# Product brief: myoelectric hand, right, with quick-disconnect wrist

## Who needs it
Limb-fitting services lend powered hands to adults who have lost the right hand. They own the hands and pay for every repair. It is a premium product, and 1,500 are needed a year.

## What the wearer needs
- Pads that open to 100 mm and grip with 90 N
- Fingers that move at 65 degrees a second when the hand is empty
- A 3 kg object carried between the pads
- A grip that stays when the power is off, yet can be forced open without damage by at most 130 N at the pads
- A wrist turned by the other hand, at least 150 degrees each way, in steps of 20 degrees or less, that resists 1 N m
- A hand that comes off the forearm with the glove on, without tools

## Limits
- Shut, without glove: 165 x 85 x 65 mm and 420 g at most
- 75,000 full-force grips before overhaul
- An inner hand and glove keep dirt out, but pull on the digits as they open

## Must fit the existing forearm
- Coupling for a 35.2 mm plug. Its groove takes 3 mm balls on a 33.1 mm circle, 4.8 mm below the seat of a 39 mm key ring.
- Four keys, 5 mm wide and 1 mm deep
- Central coaxial plug with four contacts, on steps of 6.2, 5.2, 4.2 and 3.2 mm, each 2.8 mm long
- 7.2 V pack, 1.25 A at most
- Two muscle signals, open and close

## Operation and repair
- On/off switch worked by the wearer; control mode set by a technician without opening the hand
- Electronics replaceable without opening the drive
- Standard metric screws and common tools

---

## What 90 N and 65 degrees a second ask of the pack

The pads close by about 130 mm per radian of finger turn when they meet, so 90 N needs 90 × 0.130 = 11.7 N m at the finger pivot, thumb included. At 65°/s (1.13 rad/s) that is 13.3 W. The pack gives 7.2 × 1.25 = 9 W. No single gear ratio can give full force at full speed, so the hand must be fast when empty and strong when it meets an object.

## Options weighed

| Choice | Taken | Alternative | Why it loses |
|---|---|---|---|
| Digits | Fingers and thumb linked, 51° of finger swing | Fixed thumb | At a 68 mm radius, 100 mm needs 95° and 1.5 s |
| Motor | Upright in a tube | Across the palm | Motor, gearing and lock are 61 mm long, which leaves 4 mm of the 65 mm depth |
| Ratio | 806 and 3,625 to 1 | 806 only | 7.7 mN m × 806 × 0.62 = 3.8 N m, or 30 N |
| | | 3,625 only | 14°/s, so 3.5 s to shut |
| Holding | Roller lock | Self-locking worm | Passes less than half its power; the grip has none to spare |
| Release | Turn past the last click | Push button | Must be reached through the glove |

## The drive, from 7.7 mN m to 11.7 N m

A 22 × 24.2 mm ironless motor stands in a 25 mm tube. Two planetary stages give 6 × 6 = 36. The spur stages give 62/13 × 61/13 = 22.4, and an equal bevel pair turns the drive toward the fingers.

Between them sits a third planetary stage. With an empty hand a slip spring makes it turn as a block. From about 12 N of grip the spring slips at 70 N mm, rollers hold the stage's ring, and it reduces by 1 + 42/12 = 4.5.

- **Speed:** with 0.4 A allowed for friction, (7.2 − 0.8 V)/0.007 = 914 rad/s, and divided by 806 that is 65°/s.
- **Force:** the motor is cut off at 1.1 A, or 7.7 mN m. The slip spring takes about 2.4. With 62 % efficiency, 5.3 × 3,625 × 0.62 = 11.9 N m. The margin is 2 %.

The motor's continuous rating is 6 mN m, so full force lasts only for a moment. The lock then holds it.

## Holding the grip, and giving way

The back lock sits before the bevel gears, where full grip is only 11.7/22.4 = 0.52 N m. Springs wedge rollers between a cam and a 14 mm race at 6.5°. Three carry the load in either direction, each with 520/(3 × 7 × tan 3.25°) = 436 N. The motor side pushes the rollers free before it drives.

A jammed hand must still open. A bronze cone in the large gear wheel, pressed by four disc springs, is set to slip at 3.2 N m. That is 15 N m at the fingers, or 115 N at the pads when they are nearly shut. Wide open, they close by only 94 mm per radian, so it takes about 160 N. Rated grip needs 2.5 N m at the cone, 78 % of its setting; tests must show that changes in grease and wear don't use up the rest.

When it slips, the small pinion on the cross shaft pushes with 285 N. From this force its needle bearing carries about 285 × 17.3/11.1 = 444 N of a static 1,300 N. That the teeth take a slip undamaged isn't shown yet: the stress at their roots has to be worked out.

## Fingers, thumb and the glove's pull

Two fingers share one hub on a 5 mm axle. A 39 mm link crosses the line between the pivots, so the thumb turns the opposite way, through 54°. At slip, with the hand wide open, the finger pivot carries about 1.35 kN. The longer of its two bushes takes 830 N on 5 × 7 mm, or 24 MPa, and the shorter 560 N on 5 × 3 mm, or 37 MPa, which suits greased bronze.

The frame is a U of 2 mm sheet, 20.5 mm wide. Its front cheek is embossed 3.5 mm outward, because the finger stack is that much longer than the thumb's. A 4 mm spring bow between pins on both digits offsets the glove's pull.

## A wrist that clicks, and lets go at its end

Twenty balls stand 0.45 mm out of their cage into the forearm's groove. A hardened race behind them takes the pull. Eight sprung balls click into 24 notches, 15° apart. At 17 N each, the flanks alone give 8 × 17 × tan 30° × 12.6 mm = 0.99 N m; friction adds to this.

After 168° either way, a dog takes the cage 9° further. There the balls can drop 0.6 mm into flutes, and the hand comes off. The forearm's plug enters a socket with one spring contact per step, so no wire twists.

## Pieces, materials and processes

At 1,500 a year, moulds pay for the intricate plastic pieces. Most metal pieces are cut, turned or milled.

| Pieces | Material | Process and what it asks |
|---|---|---|
| Chassis, bevel head and cap, spigot, notched ring, thumb | Aluminium 6061-T6 | Turned or milled; related bores in one chucking |
| Frame, fingers | Aluminium 6061-T6 | Laser-cut, pressed soft, then hardened to T6; holes finished last |
| Coupling sleeve, gear ring, cams, cross shaft, wheel, pinion, sector | 16MnCr5 | Turned or milled, teeth cut, case-hardened; races and ramps ground |
| Bevel gears | 16MnCr5 | Metal injection moulded; bore and back ground |
| Back lock's race | 100Cr6 | Turned, hardened, ground |
| Suns, carriers, planet pins, finger hub, digit axles | 42CrMo4 | Turned or laser-cut |
| Planets, bushes, clutch cone, gear axle | Phosphor bronze | Turned; planets hobbed |
| Bow | Spring steel | Bent soft, milled, hardened |
| Ball cage; module housing and lid | Acetal; ABS | Moulded, with 1° draft |
| Fingertip and thumb caps | TPU | Moulded over the finished digits |

Motor, bearings, balls, rollers, disc springs, contacts, switch, connectors and screws are bought.

## Leads and electronics

Four leads from the wrist socket and two from the motor pass one port in the flange and a notch in the control module. They plug into the front of the board. The wearer's switch is a slider across the module. A screwdriver reaches the mode selector through the lid. The board senses motor current and stops at stall; there is no encoder.

## Building it and repairing it

1. Stack and grease the coupling in a nest, add the wrist column, and close it with one nut.
2. Build the planetary drive and lower it into the tube.
3. Build the back lock into the bevel head, then screw the head to the tube.
4. Fit the frame, module and board.
5. Set the clutch on the bench and pin it in with its axle.
6. Join the digits, ream the two finger bushes in line, and press in the axles.
7. Spring on the bow.

To change the board, take off the bow, undo two lid screws and pull two plugs. The drive stays shut. The back lock is pressed into its head, so a service shop changes the two together.

## Check against the brief

| Target | Verdict |
|---|---|
| 100 mm opening | Met at the points where the pads touch: 103 mm at 51° of finger swing; missed at their inner edges, which open to about 97 mm; the new link asked for below must add these 3 mm |
| 90 N grip | To be tested: 11.9 N m against 11.7, on an estimated efficiency; if it proves to be below 61 %, the motor's cut-off must rise, within the pack's 1.25 A |
| 65°/s | To be tested with real friction: the sum has nothing in hand, so if friction takes more than 0.4 A, the fixed stages must reduce less and the third stage more |
| 3 kg carried | To be tested: two pads at a friction of 0.5 hold 90 N, three times the load |
| Grip held without power | To be tested: the lock needs friction above tan 3.25° = 0.057 at its nominal wedge, and by estimate 0.075 at worst, so it runs in thin oil |
| Forced open below 130 N | Missed on wide objects: about 115 N when nearly shut, but above 130 N from about 65 mm of opening, and about 160 N wide open, where a caught wearer may not get free. Before release the link must be laid out anew to close the pads more evenly, and the cone then set lower, so that 130 N opens the hand at any width and full grip still holds. Neither is enough alone: over 51° (0.89 rad), even a perfectly even link that opens 106 mm takes 15/0.119 = 126 N, too near for a greased cone; with the present link, a lower cone setting has only 130 × 0.094 = 12.2 N m to use, against 11.7 for full grip. The model does not have these changes yet: it still has the present link and cone setting |
| Wrist range and steps | Met: 168° each way, 15° steps |
| Wrist resists 1 N m | To be tested: 0.99 N m before friction, about 1.6 expected |
| Removal with glove on | To be tested with wearers |
| 165 × 85 × 65 mm | Met: about 146 × 75 × 56 mm, with the switch slider at its outer end |
| 420 g | Estimated at about 375 g with every piece counted; to be weighed |
| 75,000 full grips | To be tested: estimated pressure on the wheel's teeth, about 1,700 MPa, is above the endurance limit of about 1,500. That limit is for some 50 million loads; at two a grip a tooth sees 150,000, for which handbooks allow about 1.5 × 1,500 = 2,250 MPa; the sector, the bevel gears and the softer bronze planets need the same sum, and all teeth need one for bending fatigue |
| Forearm coupling and plug | Made to the given sizes; fit to be tested |
| 7.2 V, 1.25 A | To be tested: the controller is to cut the motor off at 1.1 A |
| Two muscle signals; switch and mode setting | Contacts, leads, switch and selector are provided; circuit and software to be tested |
| Board changed without opening the drive | Met |
| Standard screws, common tools | Missed at the wrist: the screws are standard, M2 to M3, but the wrist nut is specially made and needs a two-pronged spanner. Sunk round the plug's mouth, it has no room for a hexagon: will the buyer accept this spanner in the service kit? |
| Glove's pull | To be tested with the chosen glove |
| Premium cost | Not costed |

The thin force margin and the hard-worked small gears stay open until the sums and tests above are done. Both come from fitting full grip into this size and current. There are no seals, so a torn glove must be replaced promptly.

design.py (build123d, millimetres) builds the pieces and their assembly, and ends with product, the parts list, where each made piece names the folder of its shop programs. Its other words: bodies: what moves as one, the first standing still; joins: how the copies of a body hold; joints: a tree, each at 0 in the pose drawn; holds_by: the pair that keeps a setting, or hand, or load; flexible: thin and springy; stops: copies that meet at the end of a range; loops: pins that close a linkage; couples: gears, screws, belts and cables; followers: pushed along until they touch; springs: their two ends; cables: drawn only; order: each copy with the way it comes from, and how far; show: about six seconds of the product at work; stands: false if it is held, hung or bolted down; mounted: what a wall, door or bench holds; planet: wheels on a carrier; pushed: stays until it is moved on; part_of: the larger machine; limbs: a latch, tab or flap that bends as part of its piece; yearly: how many are made in a year; spec: the ratings, loads, sizes and flows of such a product; drives: what moves each axis; tools: tool points with their payload. Part 1 of 4:

FILE: design.py
"""Myoelectric system hand, right: one motor shuts a thumb against a pair of fingers; quick-disconnect wrist."""
import functools
import math

from build123d import *


# ---------------------------------------------------------------- fits and threads
RUN, CLOSE = 0.05, 0.03  # play of a running and of a locating fit, on the diameter
PRESS, WIDE_PRESS, PIN_PRESS, SNUG = 0.03, 0.04, 0.015, 0.006  # interference of a press fit, of one from 20 across, of one up to 4, and of a bearing seat, on the diameter
FLOAT = 0.1  # end play of wheels and hubs
EDGE = 0.2  # broken edge
LEAD = 0.3  # lead-in chamfer
DRAFT = 1
M2, M25, M3 = 2, 2.5, 3
PITCH = {M2: 0.4, M25: 0.45, M3: 0.5}
CLEAR = {M2: 2.2, M25: 2.7, M3: 3.2}
SUNK_HEAD = {M2: 3.8, M25: 4.7}  # DIN 963
SUNK_RIM = {M2: 0.25, M25: 0.4}  # round land above the cone of a countersunk head
PAN_HEAD = {M25: (5, 1.5), M3: (6, 1.8)}  # DIN 85
CHEESE_HEAD = (3.8, 1.3)  # DIN 84 M2
DOWEL_D, DOWEL_SEAT = 2, 1.98  # ISO 2338 m6, and the reamed hole that it is pressed into

# ---------------------------------------------------------------- wrist: mates with the quick-disconnect coupling of a forearm
FOOT_T, FOOT_ROOT_D, FOOT_D, FOOT_TABS, FOOT_TAB_W = 3, 30, 32.6, 10, 5.6
CAGE_D, CAGE_BOTTOM, CAGE_SEAM, CAGE_SEAM_STEP, CAGE_TOP, CAGE_LUG_H = 35.2, 1, 4.2, 0.1, 8.2, 0.6
BALL_D, BALLS, BALL_CIRCLE, BALL_Z, BALL_PHASE = 3, 20, 33.1, 6.4, 12
SLEEVE_D, SLEEVE_BORE, RACE_R, RACE_LIP_D = 30, 21, 1.55, 31.2  # the lip of the hardened race takes the pull of the hand
SHOULDER_D, SHOULDER_TOP, SLEEVE_NECK_D, SLEEVE_TOP = 35, 10.5, 33, 11.2
NOTCHED_D, NOTCHED_TOP, NOTCHES, NOTCH_W, NOTCH_DEPTH, NOTCH_PHASE = 39, 13.6, 4, 5, 1, -15
TOOTHED_D, TOOTHED_Z, TOOTHED_TOP, TOOTHED_CHAMFER = 36, 14, 17.6, 0.5
CLICKS, CLICK_FLOOR, CLICK_DEPTH, CLICK_STEP, CLICK_FLANK, CLICK_PHASE, CLICK_BORE = 24, 1, 0.6, 0.1, 30, 7.5, 24.4
DETENTS, DETENT_R, DETENT_HOLE, DETENT_FLOOR, BALL_SEAT = 8, 12.6, 2.8, 4, 0.25
DETENT_SPRING_D, DETENT_WIRE, DETENT_COILS, DETENT_FREE = 2.6, 0.5, 10, 10.3  # 17 N each: packed with lithium grease, the ratchet holds about 1.6 N m
# Release: past the last click, either way, the dog of the hand takes the cage on by half a pitch to its stop pin, where the balls drop into the flutes of the sleeve.
# The ratchet is then past its crest, 3 degrees short of a click, and holds the wrist released until it is turned back
FOOT_BORE, FOOT_RECESS_D, DOG_SPAN, FLUTE_SINK, FLUTE_D = 21.2, 23, 12, 0.6, 4
DOG_RING_D, DOG_RING_HEXAGON, STOP_PIN_ANGLE, STOP_PIN_L, STOP_PIN_HOLE = 20.8, 16.2, 165, 4, 1.8
CAGE_DETENTS, TROUGH_DEPTH, TROUGH_SLOPE, CAGE_COILS, CAGE_FREE = 4, 1.25, 30, 7, 8.2  # 15 N each: they warn with 0.7 N m more, and turn the cage back to locked
STACK_SCREW_R, STACK_SCREW_L = 12.6, 6
SPIGOT_D, SPIGOT_Z, SPIGOT_HEXAGON_Z, SPIGOT_SHOULDER, SPIGOT_THREAD, SPIGOT_PITCH, SPIGOT_RELIEF = 18, 0.6, 5.8, 7, 16, 0.75, 1.2
SPIGOT_BORE, SPIGOT_TOP_BORE, SPIGOT_BORE_TOP, PILOT_D, PILOT_H = 12, 15, 13, 17, 0.8
WRIST_BUSH_D, BUSH_COLLAR_T = 20, 0.8  # its bore is cut as much over size as its seat, since the press closes it
WRIST_NUT_D, WRIST_NUT_H, NUT_FLANGE_D, NUT_FLANGE_T, NUT_LIP_BORE, NUT_LIP_T = 18, 5.5, 22.8, 1, 11.6, 0.5
NUT_RELIEF_D, NUT_NOTCH_W, NUT_NOTCH_DEPTH = 16.4, 3, 1.5
COLLAR_D, NECK_Z = 34.8, 19
WRIST_SCREW_R, WRIST_SCREW_L = 11, 8
# The socket takes the stepped coaxial plug of the forearm, with one contact on the barrel of each step
SOCKET_D, SOCKET_Z, SOCKET_SEAT_TOP, SOCKET_MOUTH, SOCKET_MOUTH_TOP, SOCKET_STEP, SOCKET_WALL, SOCKET_LEAD = 13, 0.6, 4.5, 8.2, 6.4, 2.8, 1.6, 0.8
CONTACTS = ((6.2, -150), (5.2, -125), (4.2, -100), (3.2, -75))  # bore and angle at open, minus, plus and close
CONTACT_D, CONTACT_HOLE_D, CONTACT_HEAD, CONTACT_TIP = 1.5, 1.45, (1.9, 0.3), (0.9, 0.5)

# ---------------------------------------------------------------- chassis: wrist flange and motor tube
NECK_D, FLANGE_D, FLANGE_Z, FLANGE_TOP = 33.6, 47, 20.6, 23
TUBE_Y, TUBE_D, TUBE_FILLET, TUBE_TOP = 7.5, 25, 2.4, 66
TUBE_FLANGE_D, TUBE_FLANGE_Z, TUBE_FLAT_Y = 32, 63, -6.3
TUBE_FLOOR, MOTOR_ROOM_D, WIRE_ROOM_TOP, TAG_ROOM_D, TAG_ROOM_Z = 22.5, 22.2, 21, 10.5, 20.5
# The port, its slot into the tube and its bush pass both plugs
WIRE_HOLE_Y, WIRE_HOLE_D, WIRE_HOLE_TOP, WIRE_SLOT_W, WIRE_SLOT_END = -10, 7.5, 25.4, 6, 3
WIRE_BUSH_BORE, WIRE_BUSH_L, WIRE_GATE_Y, WIRE_GATE_H = 6, 4.4, 1, 2.8
HEAD_SCREW_R, HEAD_SCREW_ANGLES, HEAD_SCREW_L = 14.2, (40, 140, 212, 328), 8

# ---------------------------------------------------------------- motor and planetary stages, in the tube
MOTOR_D, MOTOR_L, MOTOR_Z, MOTOR_PILOT_D, MOTOR_SHAFT_D, MOTOR_SCREW_R, MOTOR_SCREW_L = 22, 24.2, 47, 7, 2, 6, 4
MOTOR_TAGS, MOTOR_TAG_L = ((-2.5, -3), (2.5, -3)), 1.2
MOTOR_PLATE_D, MOTOR_PLATE_T = 20, 2
MOTOR_SCREW_SUNK, PIN_HEAD_SUNK = 0.25, 0.2  # the planets run on the plate, so the screws' heads lie below its face and the pins' heads within the planets
FINE, FINE_SHIFT, FINE_LASH, RING_FOOT = 0.3, 0.2, 0.03, 0.7  # module, profile shift and backlash of all planetary wheels; addendum of the rings, in modules
SUN_TEETH, PLANET_TEETH, RING_TEETH, PLANETS = 12, 24, 60, 3
PLANET_W, PLANET_BORE, CARRIER_D, CARRIER_T, SUN_SEAT_D = 2.6, 2, 16.8, 1.5, 3.9
PIN_SEAT_D, PIN_HEAD_H = 1.6, 0.4  # the pins are pressed in up to their shoulders; a conical head keeps each planet on its carrier
GEAR_RING_D, RING_TEETH_TOP, GEAR_RING_TOP = 23, 57.5, 68
RING_KEY_R, RING_KEY_D, RING_KEY_H = 10.8, 2.5, 2  # a tongue of the gear ring stands in a hole of the bevel head
# Roller locks, in thin oil. Each of the three ribs of a cam has a ramp on either side, and a spring through the rib wedges a roller between each ramp and the race, so the cam can't turn by itself.
# A prong of the cage pushes its roller out of the wedge and against the rib, and so drives the cam, either way
ROLLER_D, ROLLER_L, ROLLER_OFFSET, WEDGE = 2, 4.8, 2.7, 6.5  # the offset from the middle of the rib, and the angle between ramp and race
CAM_RIB_W, CAM_RIB_GAP, CAM_GAP, PRONG_GAP, PRONG_LEAD = 2.4, 0.3, 1.8, 0.4, 0.5  # the gaps from rib and cam to the race, and from prong to roller
LOCK_SPRING_D, LOCK_WIRE, LOCK_COILS, LOCK_FREE = 1.8, 0.2, 9, 4.2  # 0.35 N each: a lock drags with 5 N mm or less
# Back lock: at the rated grip it holds 0.52 N m, with 430 N and 1900 MPa on each of three rollers
LOCK_BORE, LOCK_RING_D, LOCK_RING_RELIEF, LOCK_RING_SHRINK = 14, 17, 4, 0.01  # the ring is relieved round its bearing seat, and its bores are ground over size by what the press closes them
LOCK_CAGE_BASE, LOCK_HEXAGON, LOCK_PILOT_D, LOCK_PILOT_L, LOCK_PILOT_FILLET, LOCK_FLANGE_D, LOCK_FLANGE_T = 3.7, 8, 3, 7, 0.5, 13.4, 1.2
# Two-speed unit: the second carrier drives the sun and, through the slip spring and the cage of a roller lock, the ring, so that the stage turns as a block.
# From about 12 N of grip the spring slips, the rollers hold the ring in the race of the gear ring for as long as the load lasts, and the stage reduces by 4.5
SHIFT_PLANET_TEETH, SHIFT_RING_TEETH, SHIFT_PLANET_W, SHIFT_PIN_SEAT = 15, 42, 3.2, 1.8
SHIFT_PLATE_D, SHIFT_PLATE_T, SHIFT_PLATE_BORE, SHIFT_RACE, SHIFT_RING_W = 11.2, 1.2, 4.6, 20.4, 5.3
SLIP_BORE, SLIP_WIRE, SLIP_PITCH, SLIP_TURNS = 18, 0.9, 0.95, 3
SLIP_PRELOAD = 2  # the free coil is so much wider than its drum, give or take 0.15: it slips at 70 N mm, and an empty hand asks 18
TANG_ANGLE, TANG_BEND, TANG_L = 40, 1.2, 1.3  # the pin has 55 degrees of play between the tangs, whose tolerance is 10, and either way it winds the coil in
SLIP_PIN_D, SLIP_PIN_R, SLIP_PIN_ANGLE = 2, 6.8, 60

# ---------------------------------------------------------------- bevel head
HEAD_W, HEAD_BACK, HEAD_CORNER_D, HEAD_PLATE_TOP = 30, 15, 33.4, 71
HEAD_STEP_D, HEAD_STEP_TOP, HEAD_D, HEAD_SHOULDER, HEAD_TOP = 24, 76, 21.2, 86.2, 96.8
BLOCK_Z, BLOCK_W, BLOCK_TOP_W, BLOCK_Y = 85, 20, 6.2, 6
CROSS_Z = 90.5
BEARING_BORE, BEARING_D, BEARING_W = 10, 15, 3  # 6700, one at each end of the back lock: 200 N of a static rating of 435
BEARING_INNER_D, BEARING_SHOULDER_D, WASHER_BORE, WASHER_T = 12.2, 11.6, 13.4, 0.5
NEEDLE_BORE, NEEDLE_D, NEEDLE_W = 4, 8, 8  # HK 0408, on the hardened cross shaft: 500 N of a static rating of 1300
BEARING_PROUD = 1.5  # the needle bearing stands out of the head and locates the frame
TAIL_D, TAIL_L = 4, 4  # the bush in the cap that carries the cross shaft beyond its gear
MITRE_MODULE, MITRE_TEETH, MITRE_FACE, MITRE_MOUNT, MITRE_LASH, MITRE_HUB_D, MITRE_L = 0.6, 15, 2.1, 6.1, 0.06, 7, 3.1
MITRE_BORE, MITRE_SEAT_D, MITRE_FLATS, MITRE_SEAT_L = 3, 4, 3.1, 1.9  # the bore centres the gear, and two flats drive it
MITRE_ROOM_D, MITRE_ROOM_TOP = 10.2, 88
TOP_SCREW_X, CAP_SCREW_Z, CAP_SCREW_SEAT, CAP_SCREW_L, CAP_BULGE = 6.3, 88.3, 6.6, 10, 0.15
CAP_SPIGOT_L, CAP_CUTTER, CAP_POCKETS = 0.9, 3, ((10.3, 5.6), (6, 6.7))  # width and depth of the room for the upright gear
FRAME_SCREWS = ((-11.8, 68.5), (11.8, 68.5), (-TOP_SCREW_X, 87.2), (TOP_SCREW_X, 87.2))
FRAME_SCREW_L, FRAME_SCREW_SUNK = 6, 0.15  # the heads lie below the face over which the wheel turns

# ---------------------------------------------------------------- frame and digits: points are (x, z), corners (x, z, radius)
FINGER_PIVOT, THUMB_PIVOT = Vector(12, 96.2), Vector(-28, 91.2)
CROSS_BOLT, HEEL = Vector(2.9, 105.8), Vector(-26.2, 79.6)
OPEN = 51  # 100 between the pads
SHEET, FRAME_BEND, FRAME_Z, FRAME_BACK, FRAME_FRONT = 2, 2, 55.5, -6.5, -27
EMBOSS_H, EMBOSS_TOP_R, EMBOSS_FOOT_R, EMBOSS_ROUND = 3.5, 13, 24.5, 5
FRAME_EDGE_X, FRAME_LOBE_R = 16.3, 4.7
CHEEK_TOP = ((FRAME_EDGE_X, 100.8, 4.6), (4, 100.8, 14), (-12.5, 93, 30))
WAIST_X = 8.7
FRONT_BASE_X, FRONT_WAIST, FRONT_KNEE_Z, REAR_KNEE_Z = (-15, WAIST_X), ((WAIST_X, 70, 25), (FRAME_EDGE_X, 81.5, 8)), 58.5, 61
ACCESS_D, BASE_HOLE, BASE_HOLE_D = 5, (-6.5, -15.5), 4
PINION_HOLE_D = 7
AXLE_D, AXLE_PROUD, PIVOT_SCREW_L = 5, 0.4, 6  # the axles go through both cheeks and stand proud, so that their screws can't pinch the digits
BUSH_D, BUSH_L, INDEX_BUSH_L, BUSH_FLANGE_D, BUSH_FLANGE_T = 6.5, 7, 3, 10.5, 0.4
BUSH_BORE = 5.04  # the press closes it by 0.02 to 0.035; the two of the fingers are then reamed in line to 5.02
DIGIT_T, INDEX_Y, MIDDLE_Y, THUMB_Y = 2.5, -25.5, -9, -22  # rear faces
FINGER_EYE_R, TANG_R, TANG_HOLE_D = 7.3, 1.6, 2.5
FINGER_BACK = ((-1.7, 135, 9), (-26.2, 145.3, 6))
FINGER_TANG, FINGER_TANG_HOLE = Vector(-37.4, 141), Vector(-34, 141.2)
FINGER_PALM = ((-26.3, 138.5, 8), (-6.9, 129.2, 6), (-2.5, 119.5, 12), (-3.1, 107.3, 8))
GROOVE_R = 1.6
BEAD = ((6.3, 110.4, -1.7), (4.7, 113.7, -0.4), (2.9, 117.6, 0), (-1.2, 126.2, 0), (-4.4, 131.5, 0), (-9.8, 134.6, 0), (-17, 138, -0.3), (-23, 140.8, -1.1), (-26.4, 142.3, -1.8))  # x, z, depth
THUMB_EYE_R, HEEL_R = 7.2, 4.2
FORK_H, FORK_BOSS_R, FORK_FLOOR, FORK_CORNER = 4.8, 4.4, 4.6, 2  # behind the heel an ear carries the other end of the link pin
THUMB_PALM, THUMB_BACK = ((-34.5, 106.8, 10), (-42.9, 124, 10)), ((-49.4, 118.3, 14), (-40.9, 95.3, 30))
THUMB_TANG, THUMB_TANG_HOLE = Vector(-44.6, 135.5), Vector(-45, 132)
THUMB_ROUND, LIP_T, LIP_START, LIP_WAY, LIP_SLOPE, LIP_END = 1, 1.8, Vector(-35.6, 107.2), -43, 20, 12
FLUTES, FLUTE_CUTTER, FLUTE_DEPTH = (((-35.4, 96.7), (-44.4, 122.2)), ((-37.2, 92.5), (-46.8, 119.4))), 2.5, 0.45  # the flutes end in the round of a ball mill
TERRACES, TERRACE_END, TERRACE_W, TERRACE_CUTTER = ((0, 0.15), (1.4, 0.3)), 3.4, 1.7, 1  # each flute starts with two steps: how far along, and how deep
RIVET_SEAT_D, RIVET_SEAT_DEPTH, THUMB_PIN_SINK_D = 5.6, 0.15, 2.6
# tip caps: the middle and the angle of the mouth, and sections (along, from, to, half thickness)
FINGER_MOUTH, FINGER_MOUTH_ANGLE = Vector(-30.7, 141.6), 160
FINGER_CAP = ((0, -3.6, 4.2, 2.2), (0.8, -3.7, 5.2, 2.9), (2.5, -3.2, 6.6, 3.4), (5, -2.1, 7.6, 3.6), (7.5, -0.9, 6.7, 3.4), (9.8, 0.4, 5.3, 2.8), (11.3, 1.5, 4.3, 1.9), (12, 2.5, 3.5, 0.7))
THUMB_MOUTH, THUMB_MOUTH_ANGLE = Vector(-45.5, 128.2), 124
THUMB_CAP = ((0, -5.2, 3.9, 2.4), (0.8, -7.4, 4, 3.7), (2.3, -9.2, 3.3, 4.5), (4.5, -10.2, 2, 4.8), (7, -10.1, 0.1, 4.7), (9.7, -9.7, -2.3, 4.1), (11.8, -9.2, -4.5, 3), (12.8, -8.1, -6.4, 1))
CAP_FULLNESS = 2.8
HUB_WAIST_D, HUB_FLANGE_D, HUB_FLANGE_T, HUB_BOSS_D, HUB_BOSS_Y = 8, 13.4, 1.5, 13.4, -17.7
HUB_HEXAGON, HUB_SPIGOT_D = 9, 10.2  # the hub keys the sector to both fingers
HUB_BORE, HUB_FILLET = 5.2, 1  # the seats of the bushes end short of the waist, which carries the index finger and the opening stop
THUMB_BOSS_D, HUB_PLATE_T, HUB_PLATE_EYES = 13.4, 1, (6, 3.3)
THUMB_HUB_FLAT, THUMB_HUB_FLAT_ANGLE, THUMB_HUB_FLAT_L = 4.5, 40, 3  # room for the lip
LINK_T, LINK_Y, LINK_EYES, LINK_BORES, LINK_SAG, LINK_NOSE_R = 2.5, -19.3, (3.2, 3.7), (4, 5), (20, 0.3, -4.2), 2.5
LINK_SADDLE = 0.5  # the opening stop: the nose of the link is hollowed so deep to the waist of the finger hub
LINK_PIN_D, LINK_PIN_SINK_D, LINK_SLEEVE_D, CROSS_BOLT_L = 3.5, 4.8, 6.5, 22
LINK_SPIGOT_D, LINK_RING_LIP = 4, 1  # the ends of the link sleeve dowel the fingers and the sector, so that the bolt takes no shear
# compensating bow: a spring between a pin on the finger hub and a pin on the thumb
BOW_D, BOW_Y, BOW_SEAT, BOW_FLATS, BOW_RUN_OUT = 4, -19.9, 0.5, (14, 9), 7
BOW_PRELOAD, BOW_FLEX = 3, 1.6  # degrees that it is bent further than it sits, and that it spreads at half opening
BOW_PATH = ((16.4, 102.5, 0), (19.3, 88, 15), (14.5, 51, 7), (-16.8, 51, 7), (-33.9, 82.6, 15), (-33.9, 96, 0))
FINGER_PIN, THUMB_PIN = (5.1, 35), (5.5, 160)  # radius and angle about the pivot
FINGER_PIN_L, THUMB_PIN_L = 10, 6

# ---------------------------------------------------------------- spur stages and slip clutch, all greased
STRONG_FLANK = 25  # pressure angle of the mitre gears and of the wheel
WHEEL_MODULE, WHEEL_TEETH, WHEEL_SHIFT, WHEEL_W, WHEEL_Y = 0.4, 62, 0.25, 3, -8.7
CROSS_TEETH, CROSS_HEAD = 13, 0.9  # teeth and addendum, in modules, of the pinion of the cross shaft
SECTOR_MODULE, PINION_TEETH, SECTOR_TEETH, SECTOR_SHIFT, SPUR_LASH = 0.7, 13, 61, 0.3, 0.06
SECTOR_T, SECTOR_W, SECTOR_RELIEF, SECTOR_RIM_R, SECTOR_SPAN, SECTOR_EYES = 2.5, 5.8, 0.6, 18, (-138, -70.5), (6.4, 3.7)
SECTOR_WAIST = (-8, -2.5, 8)
SECTOR_HOLE, SECTOR_HOLE_D = (11, -80), 4
# The clutch is a bronze cone in the face of the wheel. With grease (0.11) and 460 N it slips at 3.2 N m; the rated grip takes 2.5
CLUTCH_D, CLUTCH_T, CLUTCH_TAPER, CLUTCH_GAP, PINION_L, SPLINE_D = 21.2, 1.6, 10, 0.3, 7.6, 9.4
QUILL_D, QUILL_BOSS_D, QUILL_SHOULDER, QUILL_THREAD, QUILL_PITCH, QUILL_RELIEF, QUILL_PLAY = 5.2, 8.4, 13, 5, 0.5, 0.8, 0.35  # the hub of the wheel
QUILL_GUIDE_D, QUILL_GUIDE_Z = 5.05, 8.8  # it guides the whole stack of disc springs, free or pressed
DISC_SPRING, DISC_SPRINGS = (12, 5.2, 0.6, 0.72), 4  # outside, bore, thickness, fitted height; in series, pressed 0.9 in all
CLUTCH_WASHER_D, CLUTCH_WASHER_T = 10, 1.5  # it bridges the relief of the thread
CLUTCH_NUT = (8, 2.5)  # ISO 4035 M5 x 0.5
GEAR_AXLE_D, GEAR_AXLE_HEAD_D, GEAR_AXLE_SINK_D, GEAR_AXLE_PIP_D = 3, 4.4, 4.7, 2.5
KEEPER_D, KEEPER_T, KEEPER_WAY, KEEPER_OFFSET, KEEPER_SCREW_OFFSET, KEEPER_SEAT_D, KEEPER_SCREW_L = 10, 1.2, -48, 2, 4.3, 10.5, 3

# ---------------------------------------------------------------- control module: x across, y up from its bottom, z forward from its seam
MODULE_Y, MODULE_Z, MODULE_W, MODULE_H, MODULE_CORNER, WALL = -15.5, 26.5, 32, 28, 3.5, 1.2
BOX_DEPTH, BULGE_DEPTH, BULGE_Y = 6, 10.4, 4.5
WIRE_NOTCH_W, WIRE_NOTCH_DEPTH = 12, 3.2  # the leads are laid into it before the lid goes on
EAR_X, EAR_Y, EAR_W, EAR_T, EAR_SCREW_L = 13.6, 32.8, 4.8, 3.5, 6
PLUG_W, PLUG_H, PLUG_DEPTH, PLUG_WALL, PLUG_POCKET = 4.2, 9, 18.5, 1, 7  # two empty sockets for function plugs, without their contacts
SLIDER_Y, SLIDER_Z, SLIDER_D, SLIDER_END_D, SLIDER_DOME, SLIDER_L, SLIDER_TRAVEL = 24, -6, 6.3, 6.5, 0.4, 46, 4
SLIDER_HOLE_D, SLIDER_NECK_D, SLIDER_FORK, SLIDER_COLLAR_X, GUIDE_X, GUIDE_Y = 6.7, 3, 2.4, 2.6, 10.4, 19.6
STOP_X, STOP_L, STOP_T, STOP_RIB_H, STOP_H = 8, 3, 1.6, 2.5, 4.2  # a rib of the lid stops the slider, so that no finger loads the switch
INSERT_D, INSERT_L = 3, 2.5  # knurled heat-set insert M2
LID_T, LID_ROUND, LID_SEAM_Y, LID_SEAM_DEPTH, LID_SCREW_X, LID_SCREW_L, RELIEF = 2, 1, 20.3, 0.2, 13.4, 4, 0.3
DIAL_X, DIAL_Y, DIAL_D, DIAL_HOLE_D, DIAL_TICKS, DIAL_STEP = 7.5, 12, 9, 3.3, 7, 45
RIB_Y, RIB_D, RIBS, LABEL_Y, LABEL_W, LABEL_H = 12.8, 1.5, ((-12.3, 19.5), (0, 26.5), (12.3, 19.5)), 5, 24, 4  # ribs: x and upper end
BOARD_W, BOARD_H, BOARD_T, BOARD_Y, BOARD_Z, BOARD_CORNER = 28.8, 17.6, 1, 1.6, -4.5, 2
POST_D, POSTS = 2, ((-12.6, 3.6), (12.6, 3.6), (-12.6, 17.6), (12.6, 17.6))
SWITCH_BODY, SWITCH_Y, SWITCH_LEVER = (11.6, 4, 3.6), 17.6, 1.8
TRIMMER_W, TRIMMER_H, TRIMMER_SHAFT_D = 4.6, 2.6, 3
WRIST_PLUG, MOTOR_PLUG, PLUG_PITCH, HEADER = (-3, 5.4), (4.4, 5.4), 1.2, (4.5, 1.55)  # on the front of the board, under the lid
WIRE_D = 0.8


# ---------------------------------------------------------------- geometry
def polar(radius, angle):
    return Vector(radius * math.cos(math.radians(angle)), radius * math.sin(math.radians(angle)))


def bearing_of(way):
    return math.degrees(math.atan2(way.Y, way.X))


def meet(a, from_a, b, from_b):
    """The point at these distances from a and b, to the left of the way from a to b."""
    apart = (b - a).length
    return a + polar(from_a, bearing_of(b - a) + math.degrees(math.acos((from_a**2 + apart**2 - from_b**2) / (2 * from_a * apart))))


def eye(centre, radius):
    """A round end of an outline."""
    return (centre.X, centre.Y, radius, True)


def rounded(corners, closed=True):
    """Lines and arcs through corners (x, y, radius) and round eyes, anticlockwise."""
    spots = [Vector(c[0], c[1]) for c in corners]
    lobes = [c[2] if len(c) > 3 else 0 for c in corners]
    runs = []
    for k in range(len(corners) - (not closed)):
        n = (k + 1) % len(corners)
        way = spots[n] - spots[k]
        out = polar(1, bearing_of(way) - 90 + math.degrees(math.asin((lobes[k] - lobes[n]) / way.length)))
        runs.append([spots[k] + out * lobes[k], spots[n] + out * lobes[n]])
    ways, arcs = [bearing_of(b - a) for a, b in runs], {}
    for k in range(not closed, len(runs)):
        radius, turn = corners[k][2] if len(corners[k]) > 2 else 0, (ways[k] - ways[k - 1]) % 360
        if radius and not lobes[k]:
            back = radius * abs(math.tan(math.radians(turn / 2)))
            runs[k - 1][1], runs[k][0] = spots[k] - polar(back, ways[k - 1]), spots[k] + polar(back, ways[k])
        if radius:
            arcs[k] = Edge.make_tangent_arc(runs[k - 1][1], polar(1, ways[k - 1]), runs[k][0])
    return Wire([edge for k, run in enumerate(runs) for edge in (arcs.get(k), Edge.make_line(*run)) if edge])


def outline(*corners, origin=Vector()):
    return Face(rounded([(c[0] - origin.X, c[1] - origin.Y, *c[2:]) for c in corners]))


def section(*corners):
    """Half the section of a round piece, from corners (diameter, z) or (diameter, z, chamfer)."""
    spots, points = [Vector(c[0] / 2, 0, c[1]) for c in corners], []
    for k, (spot, corner) in enumerate(zip(spots, corners)):
        sides = (spots[k - 1], spots[(k + 1) % len(spots)])
        points += [spot + (side - spot).normalized() * corner[2] for side in sides] if len(corner) > 2 and corner[2] else [spot]
    return Face(Wire.make_polygon(points))


def ring(outside, bore, z0, z1, edge=EDGE):
    inner = edge if bore else 0
    return section((bore, z0, inner), (outside, z0, edge), (outside, z1, edge), (bore, z1, inner))


def flank(module, teeth, shift, lash, radius, angle=20):
    """Half the angle of an involute tooth at this radius."""
    pitch_r, press = module * teeth / 2, math.radians(angle)
    at = math.acos(min(1, pitch_r * math.cos(press) / radius))
    return math.degrees((module * (math.pi / 2 + 2 * shift * math.tan(press)) - lash) / (2 * pitch_r) + math.tan(press) - press - math.tan(at) + at)


def tip_d(module, teeth, shift):
    return module * (teeth + 2 + 2 * shift)


def gear(module, teeth, shift, lash, head=1, foot=1.25, angle=20):
    """A spur wheel of this pressure angle, with a tooth on +x."""
    tip, root = module * (teeth / 2 + shift + head), module * (teeth / 2 + shift - foot)
    start = max(root, module * teeth / 2 * math.cos(math.radians(angle)))
    start = root if start - root < 0.02 else start
    steps = [(r, flank(module, teeth, shift, lash, r, angle)) for r in (start, (start + tip) / 2, tip)]
    edges = []
    for k in range(teeth):
        at, step, low = 360 * k / teeth, 360 / teeth, steps[0][1]
        for side in (-1, 1):
            edges.append(Edge.make_three_point_arc(*(polar(r, at + side * a) for r, a in steps)))
            if start > root:
                edges.append(Edge.make_line(polar(root, at + side * low), polar(start, at + side * low)))
        edges.append(Edge.make_three_point_arc(*(polar(tip, at + side * steps[2][1]) for side in (-1, 0, 1))))
        edges.append(Edge.make_three_point_arc(*(polar(root, at + a) for a in (low, step / 2, step - low))))
    return Face(Wire(edges))


def ring_teeth(teeth):
    """The hole of an internal planetary wheel, with a gap on +x."""
    return gear(FINE, teeth, -FINE_SHIFT, -FINE_LASH, head=1.25, foot=RING_FOOT)


def sun_seat():
    return gear(FINE, SUN_TEETH, FINE_SHIFT, FINE_LASH + PRESS / 2, head=(SUN_SEAT_D - PRESS - SUN_TEETH * FINE) / 2 / FINE - FINE_SHIFT)


def pinion_seat():
    return gear(SECTOR_MODULE, PINION_TEETH, SECTOR_SHIFT, 0, head=(SPLINE_D + RUN - PINION_TEETH * SECTOR_MODULE) / 2 / SECTOR_MODULE - SECTOR_SHIFT, foot=1.2)


def flatted(diameter, across):
    """A circle with two flats, square to x."""
    return (Face(Wire.make_circle(diameter / 2)) & Face.make_rect(across, 2 * diameter)).face()


def six_sided(across, turn=0):
    """A hexagon with a flat that faces this way."""
    return Face(Wire.make_polygon([polar(across / math.sqrt(3), turn + a) for a in range(30, 390, 60)]))


def outside_of(face, z):
    """What is milled away round a face, at this height."""
    return Pos(0, 0, z) * (Face(Wire.make_circle(FLANGE_D)) - face).face()


def arc_block(inner, outer, middle, span):
    """A part of a ring between these radii, with radial ends."""
    arcs = [Edge.make_three_point_arc(*(polar(r, middle + side * span / 2) for side in (-1, 0, 1))) for r in (inner, outer)]
    return Face(Wire([*arcs, *(Edge.make_line(arcs[0] @ end, arcs[1] @ end) for end in (0, 1))]))


def meshed(teeth, angle, toward, other_teeth):
    """The angle of a wheel that meshes with one at this angle; toward is the way from that one to this."""
    return toward + 180 + 180 / other_teeth - (angle - toward) * teeth / other_teeth


def drilled(d, depth, point=0.3):
    """A blind hole with the drill's point, down from z = 0."""
    return Solid.revolve(section((0, 0), (d, 0), (d, -depth), (0, -depth - point * d)), 360, Axis.Z)


def tapped(size, depth):
    """A blind tapped hole, drilled 1.5 pitches and a little deeper than its thread."""
    return drilled(size - PITCH[size], depth + 1.8 * PITCH[size]).fuse(Solid.make_cylinder(size / 2, depth, Plane.XY.offset(-depth)))


def sunk_mouth(size):
    """The countersink in which a DIN 963 head lies flush."""
    return SUNK_HEAD[size] + 2 * SUNK_RIM[size]


def sunk(size, depth, cutter=None):
    """A clearance hole for a countersunk screw whose head ends at z = 0; cutter: a countersink narrower than the mouth of the cone."""
    mouth = sunk_mouth(size)
    rim = [(cutter, LEAD), (cutter, (cutter - mouth) / 2)] if cutter else [(mouth + 2 * LEAD, LEAD)]
    return Solid.revolve(section((0, LEAD), *rim, (CLEAR[size], (CLEAR[size] - mouth) / 2), (CLEAR[size], -depth), (0, -depth)), 360, Axis.Z)


def furrow(a, b, cutter):
    """What a ball cutter clears between two places of its centre."""
    way, r = Vector(b) - Vector(a), cutter / 2
    ends = [Edge.make_tangent_arc((0, r), (-1, 0), (-r, 0)), Edge.make_tangent_arc((way.length, r), (1, 0), (way.length + r, 0))]
    half = Face(Wire([*ends, *(Edge.make_line(ends[0] @ end, ends[1] @ end) for end in (0, 1))]))
    return Plane(a, x_dir=way, z_dir=way.cross(Vector(0, 0, 1)).cross(way)) * Solid.revolve(half, 360, Axis.X)


def pillow(rows):
    """A smooth cap along x through sections (x, y from, y to, half thickness)."""
    wires = []
    for x, y0, y1, half in rows:
        full = lambda v: math.copysign(abs(v) ** (2 / CAP_FULLNESS), v) if abs(v) > 1e-9 else 0
        points = [(x, (y0 + y1) / 2 + (y1 - y0) / 2 * full(p.X), half * full(p.Y)) for p in (polar(1, a) for a in range(90, 450, 30))]
        wires.append(Wire([Edge.make_spline(points, periodic=True, parameters=list(range(13)))]))
    return Solid.make_loft(wires)


def front(spot, y, turn=0):
    """The place of a piece whose z points to the front: at (x, z), with its rear face at y."""
    x, z = tuple(spot)[:2]
    return Pos(x, y, z) * Rot(90, 0, 0) * Rot(0, 0, turn)


def in_tube(z, turn=0, radius=0, angle=0):
    return Pos(Vector(0, TUBE_Y, z) + polar(radius, angle)) * Rot(0, 0, turn)


def round_wrist(radius, angle, z):
    return Pos(polar(radius, angle) + Vector(0, 0, z))


def thirds(first):
    return [first + 120 * k for k in range(3)]


# ---------------------------------------------------------------- sizes that follow from the others
CLICK_MOUTH = CLICK_FLOOR + 2 * (CLICK_DEPTH - CLICK_STEP) / math.tan(math.radians(CLICK_FLANK))
DETENT_Z = TOOTHED_Z + CLICK_MOUTH / 2 * math.tan(math.radians(CLICK_FLANK)) - BALL_D / 2 / math.cos(math.radians(CLICK_FLANK))
DETENT_FITTED = DETENT_Z - BALL_D / 2 - DETENT_FLOOR + BALL_SEAT
SLEEVE_Z, CAGE_BALL_Z = FOOT_T + FLOAT, FOOT_T - TROUGH_DEPTH + BALL_D / 2
CAGE_SPRING_Z = CAGE_BALL_Z + BALL_D / 2 - BALL_SEAT
RELEASE = 180 / BALLS
WRIST_TURN = 180 - DOG_SPAN + RELEASE
FLUTE_R, FLUTE_PHASE = SLEEVE_D / 2 - FLUTE_SINK + FLUTE_D / 2, BALL_PHASE + RELEASE
STOP_PIN_Z, STOP_SLOT_W = FOOT_T - STOP_PIN_HOLE, DOWEL_D + RUN
STOP_SLOT_TOP = STOP_PIN_Z + STOP_PIN_L + 2 * FLOAT
DOG_Z, DOG_RING_Z, DOG_RING_BORE = NUT_FLANGE_T + 2 * FLOAT, FOOT_T + 2 * FLOAT, WRIST_NUT_D + FLOAT
SOCKET_STEPS = [SOCKET_MOUTH_TOP + k * SOCKET_STEP for k in range(len(CONTACTS) + 1)]
CONTACT_PLACES = [round_wrist(bore / 2 + SOCKET_WALL, a, z + SOCKET_STEP / 2) * Rot(0, 0, a) * Rot(0, 90, 0) for (bore, a), z in zip(CONTACTS, SOCKET_STEPS)]
WRIST_BUSH_Z, STACK_THREAD_L = SPIGOT_SHOULDER + RUN, STACK_SCREW_L - (NOTCHED_TOP - SLEEVE_TOP) + 0.7
STACK_SCREW_ANGLES, WRIST_SCREW_ANGLES = (75, 255), (45, 135, 235, 305)
DETENT_ANGLES = [CLICK_PHASE + 360 * k / DETENTS for k in range(DETENTS)]
CAGE_ANGLES = [CLICK_PHASE + 180 / DETENTS + 360 * k / CAGE_DETENTS for k in range(CAGE_DETENTS)]
WRIST_SCREWS = [round_wrist(WRIST_SCREW_R, a, TUBE_FLOOR if a < 180 else FLANGE_TOP) for a in WRIST_SCREW_ANGLES]
PLANET_R, SHIFT_PLANET_R = FINE * (SUN_TEETH + PLANET_TEETH) / 2, FINE * (SUN_TEETH + SHIFT_PLANET_TEETH) / 2
STAGE_H = PLANET_W + CARRIER_T + 2 * FLOAT
STAGE_Z = [MOTOR_Z + MOTOR_PLATE_T + FLOAT + k * STAGE_H for k in range(2)]
CARRIER_Z = [z + PLANET_W + FLOAT for z in STAGE_Z]
WASHER_Z = GEAR_RING_TOP - WASHER_T
SHIFT_CAGE_Z, SHIFT_TOP = RING_TEETH_TOP + FLOAT, WASHER_Z - 2 * FLOAT
SHIFT_RING_Z, SHIFT_ROLLER_Z = SHIFT_TOP - SHIFT_RING_W, SHIFT_TOP - ROLLER_L
SHIFT_PLATE_Z, SHIFT_CARRIER_Z = SHIFT_RING_Z - FLOAT - SHIFT_PLATE_T, SHIFT_RING_Z + SHIFT_PLANET_W + FLOAT
SUN_L, SHIFT_SUN_L = STAGE_H - FLOAT, SHIFT_CARRIER_Z - FLOAT - CARRIER_Z[1]
SHIFT_PIN_L, SLIP_PIN_Z = SHIFT_PLANET_W + 2 * FLOAT, CARRIER_Z[1] + CARRIER_T
SLIP_R = (SLIP_BORE - SLIP_WIRE) / 2
TANG_LEAN = math.degrees(math.asin(TANG_BEND / (SLIP_R - TANG_BEND)))  # from the end of the coil to its tang
SLIP_WRAP = 360 * SLIP_TURNS + 2 * (TANG_ANGLE - TANG_LEAN)
LOCK_FITTED, LOCK_SLOT_W, WINDOW_W = 2 * ROLLER_OFFSET - ROLLER_D, LOCK_SPRING_D + 2 * FLOAT, 2 * (ROLLER_OFFSET + PRONG_GAP) + ROLLER_D
LOCK_CAGE_Z = GEAR_RING_TOP + BEARING_W
LOCK_ROLLER_Z, LOCK_NOSE_TOP = LOCK_CAGE_Z + LOCK_CAGE_BASE + FLOAT, LOCK_CAGE_Z + LOCK_CAGE_BASE - 2 * FLOAT
LOCK_FLANGE_Z, LOCK_PILOT_Z = LOCK_ROLLER_Z + ROLLER_L + FLOAT, LOCK_ROLLER_Z - LOCK_PILOT_L
LOCK_CAGE_H, LOCK_BEARING_Z = LOCK_FLANGE_Z - 2 * FLOAT - LOCK_CAGE_Z, LOCK_FLANGE_Z + LOCK_FLANGE_T
LOCK_RING_H = LOCK_BEARING_Z - GEAR_RING_TOP
MITRE_Z, MITRE_Y = CROSS_Z - MITRE_MOUNT, TUBE_Y - MITRE_MOUNT
NEEDLE_Y, TAIL_Y = FRAME_BACK - BEARING_PROUD, BLOCK_Y - CAP_SPIGOT_L
CROSS_Y = NEEDLE_Y - 2 * FLOAT
CROSS_JOURNAL_L, CROSS_SHAFT_L = MITRE_Y - CROSS_Y, TAIL_Y + TAIL_L - CROSS_Y
REAR_IN, FRONT_IN, FRAME_W = FRAME_BACK - SHEET, FRAME_FRONT + SHEET, FRAME_BACK - FRAME_FRONT
FINGER_AXLE_L, THUMB_AXLE_L = FRAME_W + EMBOSS_H + AXLE_PROUD, FRAME_W + AXLE_PROUD
AXLE_THREAD_L, FRAME_THREAD_L, FRAME_SINK_D = PIVOT_SCREW_L + 0.8, FRAME_SCREW_L + FRAME_SCREW_SUNK - SHEET + 0.7, SUNK_HEAD[M25] + FLOAT
CROSS_AXIS = Vector(0, CROSS_Z)
GEAR_AXIS = meet(FINGER_PIVOT, SECTOR_MODULE * (PINION_TEETH + SECTOR_TEETH) / 2, CROSS_AXIS, WHEEL_MODULE * (CROSS_TEETH + WHEEL_TEETH) / 2)
KEEPER_AT, KEEPER_SCREW_AT = GEAR_AXIS + polar(KEEPER_OFFSET, KEEPER_WAY), GEAR_AXIS + polar(KEEPER_SCREW_OFFSET, KEEPER_WAY)
CROSS_PINION_L = CROSS_Y - WHEEL_Y + WHEEL_W

QUILL_Y, QUILL_L, PINION_Y = REAR_IN - FLOAT, REAR_IN - FRONT_IN - QUILL_PLAY, WHEEL_Y - WHEEL_W + CLUTCH_T
CLUTCH_LEAN = math.tan(math.radians(CLUTCH_TAPER))
DISC_SPRING_Y = [PINION_Y - PINION_L - k * DISC_SPRING[3] for k in range(DISC_SPRINGS + 1)]
SECTOR_Y = MIDDLE_Y - DIGIT_T
HUB_PLATE_Y = SECTOR_Y - SECTOR_T
HUB_Y = HUB_PLATE_Y - HUB_PLATE_T
HUB_L, HUB_STACK = HUB_Y - INDEX_Y, MIDDLE_Y - HUB_Y
THUMB_HUB_L, THUMB_BUSH_L = MIDDLE_Y - THUMB_Y - FORK_H, MIDDLE_Y - THUMB_Y + DIGIT_T + BUSH_FLANGE_T
FORK_SLOT = LINK_Y - THUMB_Y + FLOAT
LINK_L, LINK_ANGLE, CRANK = (CROSS_BOLT - HEEL).length, bearing_of(CROSS_BOLT - HEEL), CROSS_BOLT - FINGER_PIVOT
LINK_SLEEVE_SHOULDER, LINK_RING_Y = HUB_Y - LINK_Y - FLOAT, LINK_Y - LINK_T - FLOAT
BOLT_OPEN = FINGER_PIVOT + CRANK.rotate(Axis.Z, -OPEN)
HEEL_OPEN = meet(BOLT_OPEN, LINK_L, THUMB_PIVOT, (HEEL - THUMB_PIVOT).length)
HUB_ON_LINK = (FINGER_PIVOT - HEEL_OPEN).rotate(Axis.Z, -bearing_of(BOLT_OPEN - HEEL_OPEN))  # when the hand is open
HUB_WAY = polar(1, bearing_of(Vector(LINK_L, 0) - HUB_ON_LINK) + 90)
LINK_NOSE = HUB_ON_LINK + HUB_WAY * (HUB_WAIST_D / 2 + LINK_NOSE_R - LINK_SADDLE)
BOW_PINS = (FINGER_PIVOT + polar(*FINGER_PIN), THUMB_PIVOT + polar(*THUMB_PIN))
BOW_ORIGIN = Vector(0, BOW_PATH[2][1])
SECTOR_ANGLE = bearing_of(GEAR_AXIS - FINGER_PIVOT)
PINION_ANGLE = meshed(SECTOR_TEETH, 0, SECTOR_ANGLE, PINION_TEETH)
CROSS_ANGLE = meshed(WHEEL_TEETH, PINION_ANGLE, bearing_of(CROSS_AXIS - GEAR_AXIS), CROSS_TEETH)
LOCK_ANGLE = -90 + 180 / MITRE_TEETH + (CROSS_ANGLE + 90)
STAGE_RATIO = 1 + RING_TEETH / SUN_TEETH
MODULE = front((0, MODULE_Z), MODULE_Y)
EAR_DEPTH = FRAME_BACK - MODULE_Y
LEAN = math.tan(math.radians(DRAFT))
REVERSED = Rot(180, 0, 0)


# ---------------------------------------------------------------- wrist
def locking_ring_outline():
    with BuildSketch() as ring_face:
        Circle(FOOT_D / 2)
        with BuildSketch(mode=Mode.INTERSECT):
            Circle(FOOT_ROOT_D / 2)
            with PolarLocations(FOOT_ROOT_D / 2, FOOT_TABS, start_angle=90):
                Rectangle(FOOT_TAB_W, FOOT_TAB_W)
        Circle(FOOT_BORE / 2, mode=Mode.SUBTRACT)
        add(arc_block(WRIST_NUT_D / 2 + 2 * FLOAT, FOOT_RECESS_D / 2, 180, DOG_SPAN))
    return ring_face.face()


def trough_path(angle):
    """The way of a cage ball's centre, from one stop down to locked and up to the other."""
    bottom = polar(DETENT_R, angle)
    return [spot + Vector(0, 0, CAGE_BALL_Z + (spot - bottom).length * math.tan(math.radians(TROUGH_SLOPE))) for spot in (polar(DETENT_R, angle + side * RELEASE) for side in (-1, 0, 1))]


def make_locking_ring():
    with BuildPart() as part:
        extrude(locking_ring_outline(), FOOT_T, dir=(0, 0, 1))
        Hole(FOOT_RECESS_D / 2, NUT_FLANGE_T + RUN)
        for first, bottom, last in map(trough_path, CAGE_ANGLES):
            for end in (first, last):
                add(furrow(bottom, end, BALL_D), mode=Mode.SUBTRACT)
        with Locations(round_wrist(DETENT_R, STOP_PIN_ANGLE, FOOT_T)):
            add(drilled(DOWEL_SEAT, STOP_PIN_HOLE), mode=Mode.SUBTRACT)
    return part.part


def make_ball_cage():
    seat, bore, lug_z, top, window = FOOT_ROOT_D + 3 * FLOAT, RACE_LIP_D + 3 * FLOAT, CAGE_BOTTOM - CAGE_LUG_H, CAGE_TOP - 2 * FLOAT, BALL_D + 0.2
    lower = CAGE_D - 2 * CAGE_SEAM_STEP
    with BuildPart() as part:
        revolve(section((seat + 2 * LEAN * FOOT_T, lug_z), (FOOT_D, lug_z), (FOOT_D, CAGE_BOTTOM), (lower - 2 * LEAN * (CAGE_SEAM - CAGE_BOTTOM), CAGE_BOTTOM, LEAD), (lower, CAGE_SEAM), (CAGE_D, CAGE_SEAM),
                        (CAGE_D - 2 * LEAN * (CAGE_TOP - CAGE_SEAM), top), (bore + 2 * LEAN * (top - FOOT_T), top), (bore, FOOT_T), (seat, FOOT_T)), Axis.Z)
        with BuildSketch():
            with PolarLocations(FOOT_ROOT_D / 2, FOOT_TABS, start_angle=90):
                Rectangle(FOOT_TAB_W, FOOT_TAB_W + 3 * FLOAT)
            Circle(FOOT_D / 2 + FLOAT, mode=Mode.INTERSECT)
        extrude(amount=FOOT_T, mode=Mode.SUBTRACT)
        # windows, open upward, that close over the balls at the outside
        with Locations((0, 0, BALL_Z)), PolarLocations(BALL_CIRCLE / 2, BALLS, start_angle=BALL_PHASE):
            add(ball_window(window), mode=Mode.SUBTRACT)
    return part.part


def ball_window(width):
    with BuildPart() as part:
        with BuildSketch(Plane.YZ):
            with Locations((0, width / 2)):
                SlotCenterToCenter(width, width, rotation=90)
        extrude(amount=-width)
        with BuildSketch(Plane.YZ):
            with Locations((0, width / 2)):
                SlotCenterToCenter(width, width, rotation=90)
        extrude(amount=width / 2, taper=18)
    return part.part


def sleeve_section():
    """Under the balls, the shank runs out in the radius of the race."""
    with BuildSketch(Plane.XZ) as half:
        add(Plane.XZ.to_local_coords(section((SLEEVE_BORE, SLEEVE_Z, EDGE), (RACE_LIP_D, SLEEVE_Z, LEAD), (RACE_LIP_D, BALL_Z), (SLEEVE_D, BALL_Z), (SLEEVE_D, SLEEVE_TOP, LEAD), (SLEEVE_BORE, SLEEVE_TOP),
                                             (SLEEVE_BORE, SLEEVE_TOP - BUSH_COLLAR_T), (WRIST_BUSH_D, SLEEVE_TOP - BUSH_COLLAR_T), (WRIST_BUSH_D, WRIST_BUSH_Z + LEAD), (SLEEVE_BORE, WRIST_BUSH_Z + LEAD))))
        with Locations((SLEEVE_D / 2 + RACE_R, BALL_Z)):
            Circle(RACE_R, mode=Mode.SUBTRACT)
    return half.sketch.face()


def stop_slot_path():
    return Edge.make_three_point_arc(*(polar(DETENT_R, STOP_PIN_ANGLE + side * (RELEASE - math.degrees(RUN / 2 / DETENT_R))) for side in (-1, 0, 1)))


def make_coupling_sleeve():
    with BuildPart() as part:
        revolve(sleeve_section(), Axis.Z)
        with PolarLocations(FLUTE_R, BALLS, start_angle=FLUTE_PHASE):
            Hole(FLUTE_D / 2, CAGE_TOP)
        with BuildSketch():
            SlotArc(stop_slot_path(), STOP_SLOT_W)
        extrude(amount=STOP_SLOT_TOP, mode=Mode.SUBTRACT)
        with Locations([round_wrist(STACK_SCREW_R, a, SLEEVE_TOP) for a in STACK_SCREW_ANGLES]):
            add(tapped(M2, STACK_THREAD_L), mode=Mode.SUBTRACT)
        with Locations([round_wrist(DETENT_R, a, SLEEVE_TOP) for a in DETENT_ANGLES]):
            add(drilled(DETENT_HOLE, SLEEVE_TOP - DETENT_FLOOR, point=0), mode=Mode.SUBTRACT)
        with Locations([polar(DETENT_R, a) for a in CAGE_ANGLES]):
            Hole((BALL_D + 2 * RUN) / 2)
    return part.part


def make_wrist_bush():
    """Its ends take the push and the pull of the hand; its collar is shut in between the sleeve and the notched ring."""
    bore, seat, collar, top = SPIGOT_D + PRESS, WRIST_BUSH_D + PRESS, SLEEVE_TOP - WRIST_BUSH_Z, TOOTHED_Z + CLICK_DEPTH - RUN - WRIST_BUSH_Z
    with BuildPart() as part:
        revolve(section((bore, 0, EDGE), (seat, 0, LEAD), (seat, collar - BUSH_COLLAR_T), (SLEEVE_BORE - FLOAT, collar - BUSH_COLLAR_T), (SLEEVE_BORE - FLOAT, collar), (seat, collar),
                        (seat, top, EDGE), (bore, top, EDGE)), Axis.Z)
    return part.part


def make_notched_ring():
    """Its skirt is centred on the sleeve and shuts the windows of the cage."""
    bore, top, neck, foot = WRIST_BUSH_D + 2 * RUN, NOTCHED_TOP - SLEEVE_TOP, SHOULDER_TOP - SLEEVE_TOP, CAGE_TOP - SLEEVE_TOP
    with BuildPart() as part:
        revolve(section((bore, 0, EDGE), (SLEEVE_D + RUN, 0), (SLEEVE_D + RUN, foot, EDGE), (SHOULDER_D, foot, EDGE), (SHOULDER_D, neck), (SLEEVE_NECK_D, neck), (SLEEVE_NECK_D, 0),
                        (NOTCHED_D, 0, EDGE), (NOTCHED_D, top, EDGE), (bore, top, EDGE)), Axis.Z)
        with PolarLocations(NOTCHED_D / 2, NOTCHES, start_angle=NOTCH_PHASE):
            Box(2 * NOTCH_DEPTH, NOTCH_W, 2 * NOTCH_W, mode=Mode.SUBTRACT)
        with Locations([round_wrist(STACK_SCREW_R, a, NOTCHED_TOP - SLEEVE_TOP) for a in STACK_SCREW_ANGLES]):
            add(sunk(M2, NOTCHED_TOP - SLEEVE_TOP), mode=Mode.SUBTRACT)
        with Locations([polar(DETENT_R, a) for a in DETENT_ANGLES]):
            Hole((BALL_D + 2 * RUN) / 2)
    return part.part


def make_toothed_ring():
    top = TOOTHED_TOP - TOOTHED_Z
    with BuildPart() as notch:
        with BuildSketch(Plane.YZ):
            Trapezoid(CLICK_MOUTH, CLICK_DEPTH - CLICK_STEP, CLICK_FLANK, align=(Align.CENTER, Align.MIN))
            Rectangle(CLICK_FLOOR, CLICK_DEPTH, align=(Align.CENTER, Align.MIN))
        extrude(amount=TOOTHED_D / 4, both=True)
    with BuildPart() as part:
        revolve(section((SPIGOT_D, CLICK_DEPTH, EDGE), (CLICK_BORE, CLICK_DEPTH), (CLICK_BORE, 0), (TOOTHED_D, 0), (TOOTHED_D, top, TOOTHED_CHAMFER), (SPIGOT_D, top, LEAD)), Axis.Z)
        with PolarLocations(TOOTHED_D / 2, CLICKS, start_angle=CLICK_PHASE):
            add(notch.part, mode=Mode.SUBTRACT)
        with Locations([polar(WRIST_SCREW_R, a) for a in WRIST_SCREW_ANGLES]):
            Hole(M2 / 2)
    return part.part


def make_wrist_spigot():
    neck, run_out, top = SPIGOT_THREAD - 1.4 * SPIGOT_PITCH, SPIGOT_HEXAGON_Z - SPIGOT_RELIEF, NECK_Z + PILOT_H
    with BuildPart() as part:
        revolve(section((SOCKET_D, SPIGOT_Z, LEAD), (SPIGOT_THREAD, SPIGOT_Z, 0.5), (SPIGOT_THREAD, run_out), (neck, run_out), (neck, SPIGOT_HEXAGON_Z), (SPIGOT_D - RUN, SPIGOT_HEXAGON_Z, LEAD),
                        (SPIGOT_D - RUN, TOOTHED_TOP), (COLLAR_D, TOOTHED_TOP), (COLLAR_D, NECK_Z, LEAD), (PILOT_D - RUN, NECK_Z), (PILOT_D - RUN, top, EDGE), (SPIGOT_TOP_BORE, top, EDGE),
                        (SPIGOT_TOP_BORE, SPIGOT_BORE_TOP), (SPIGOT_BORE, SPIGOT_BORE_TOP), (SPIGOT_BORE, SOCKET_SEAT_TOP), (SOCKET_D, SOCKET_SEAT_TOP)), Axis.Z)
        extrude(outside_of(six_sided(DOG_RING_HEXAGON - FLOAT), 0), SPIGOT_SHOULDER, dir=(0, 0, 1), mode=Mode.SUBTRACT)
        with Locations([polar(WRIST_SCREW_R, a) for a in WRIST_SCREW_ANGLES]):
            Hole(CLEAR[M2] / 2)
    return part.part


def dog_outline():
    return arc_block(DOG_RING_BORE / 2 - 1, DOG_RING_D / 2 + 1, 0, DOG_SPAN)


def make_dog_ring():
    """Its hexagon times the dog to the clicks of the ratchet; its top face takes the pull of the hand."""
    with BuildPart() as part:
        revolve(section((0, WRIST_NUT_H), (DOG_RING_BORE, WRIST_NUT_H), (DOG_RING_BORE, DOG_Z), (DOG_RING_D, DOG_Z), (DOG_RING_D, SPIGOT_SHOULDER, LEAD), (0, SPIGOT_SHOULDER)), Axis.Z)
        extrude(outside_of(dog_outline(), 0), DOG_RING_Z, dir=(0, 0, 1), mode=Mode.SUBTRACT)
        extrude(six_sided(DOG_RING_HEXAGON), SPIGOT_SHOULDER, dir=(0, 0, 1), mode=Mode.SUBTRACT)
    return part.part


def make_wrist_nut():
    """It clamps the dog ring; its flange carries the locking ring, and its lip keeps the socket in."""
    relief = NUT_LIP_T + SPIGOT_RELIEF
    with BuildPart() as part:
        revolve(section((NUT_LIP_BORE, 0), (NUT_FLANGE_D, 0), (NUT_FLANGE_D, NUT_FLANGE_T), (WRIST_NUT_D, NUT_FLANGE_T), (WRIST_NUT_D, WRIST_NUT_H, EDGE), (SPIGOT_THREAD, WRIST_NUT_H, EDGE),
                        (SPIGOT_THREAD, relief), (NUT_RELIEF_D, relief), (NUT_RELIEF_D, NUT_LIP_T), (NUT_LIP_BORE, NUT_LIP_T)), Axis.Z)
        with PolarLocations(NUT_FLANGE_D / 2, 2, start_angle=90):
            Box(2 * NUT_NOTCH_DEPTH, NUT_NOTCH_W, 3 * NUT_FLANGE_T, mode=Mode.SUBTRACT)
    return part.part


def socket_section():
    seat, bores, top = SOCKET_D + 2 * PRESS, [SOCKET_MOUTH, *(bore for bore, _ in CONTACTS)], SOCKET_STEPS[-1]
    inside = [(d, z) for k, z in enumerate(SOCKET_STEPS) for d in bores[k:k + 2]]
    outside = [(d + 2 * SOCKET_WALL, min(z + LEAD, top)) for d, z in inside]
    return section((SOCKET_MOUTH, SOCKET_Z, SOCKET_LEAD), (seat, SOCKET_Z), (seat, SOCKET_SEAT_TOP, LEAD), (outside[0][0], SOCKET_SEAT_TOP), *outside, *inside[::-1])


def make_coaxial_socket():
    with BuildPart() as part:
        revolve(socket_section(), Axis.Z)
        with Locations(CONTACT_PLACES):
            Hole(CONTACT_HOLE_D / 2, SOCKET_WALL + 1)
    return part.part


def small_spring(length):
    with BuildPart() as part:
        revolve(ring(DETENT_SPRING_D, DETENT_SPRING_D - 2 * DETENT_WIRE, 0, length, 0), Axis.Z)
    return part.part


def make_detent_spring():
    return small_spring(DETENT_FITTED)


def make_cage_spring():
    return small_spring(SLEEVE_TOP - CAGE_SPRING_Z)
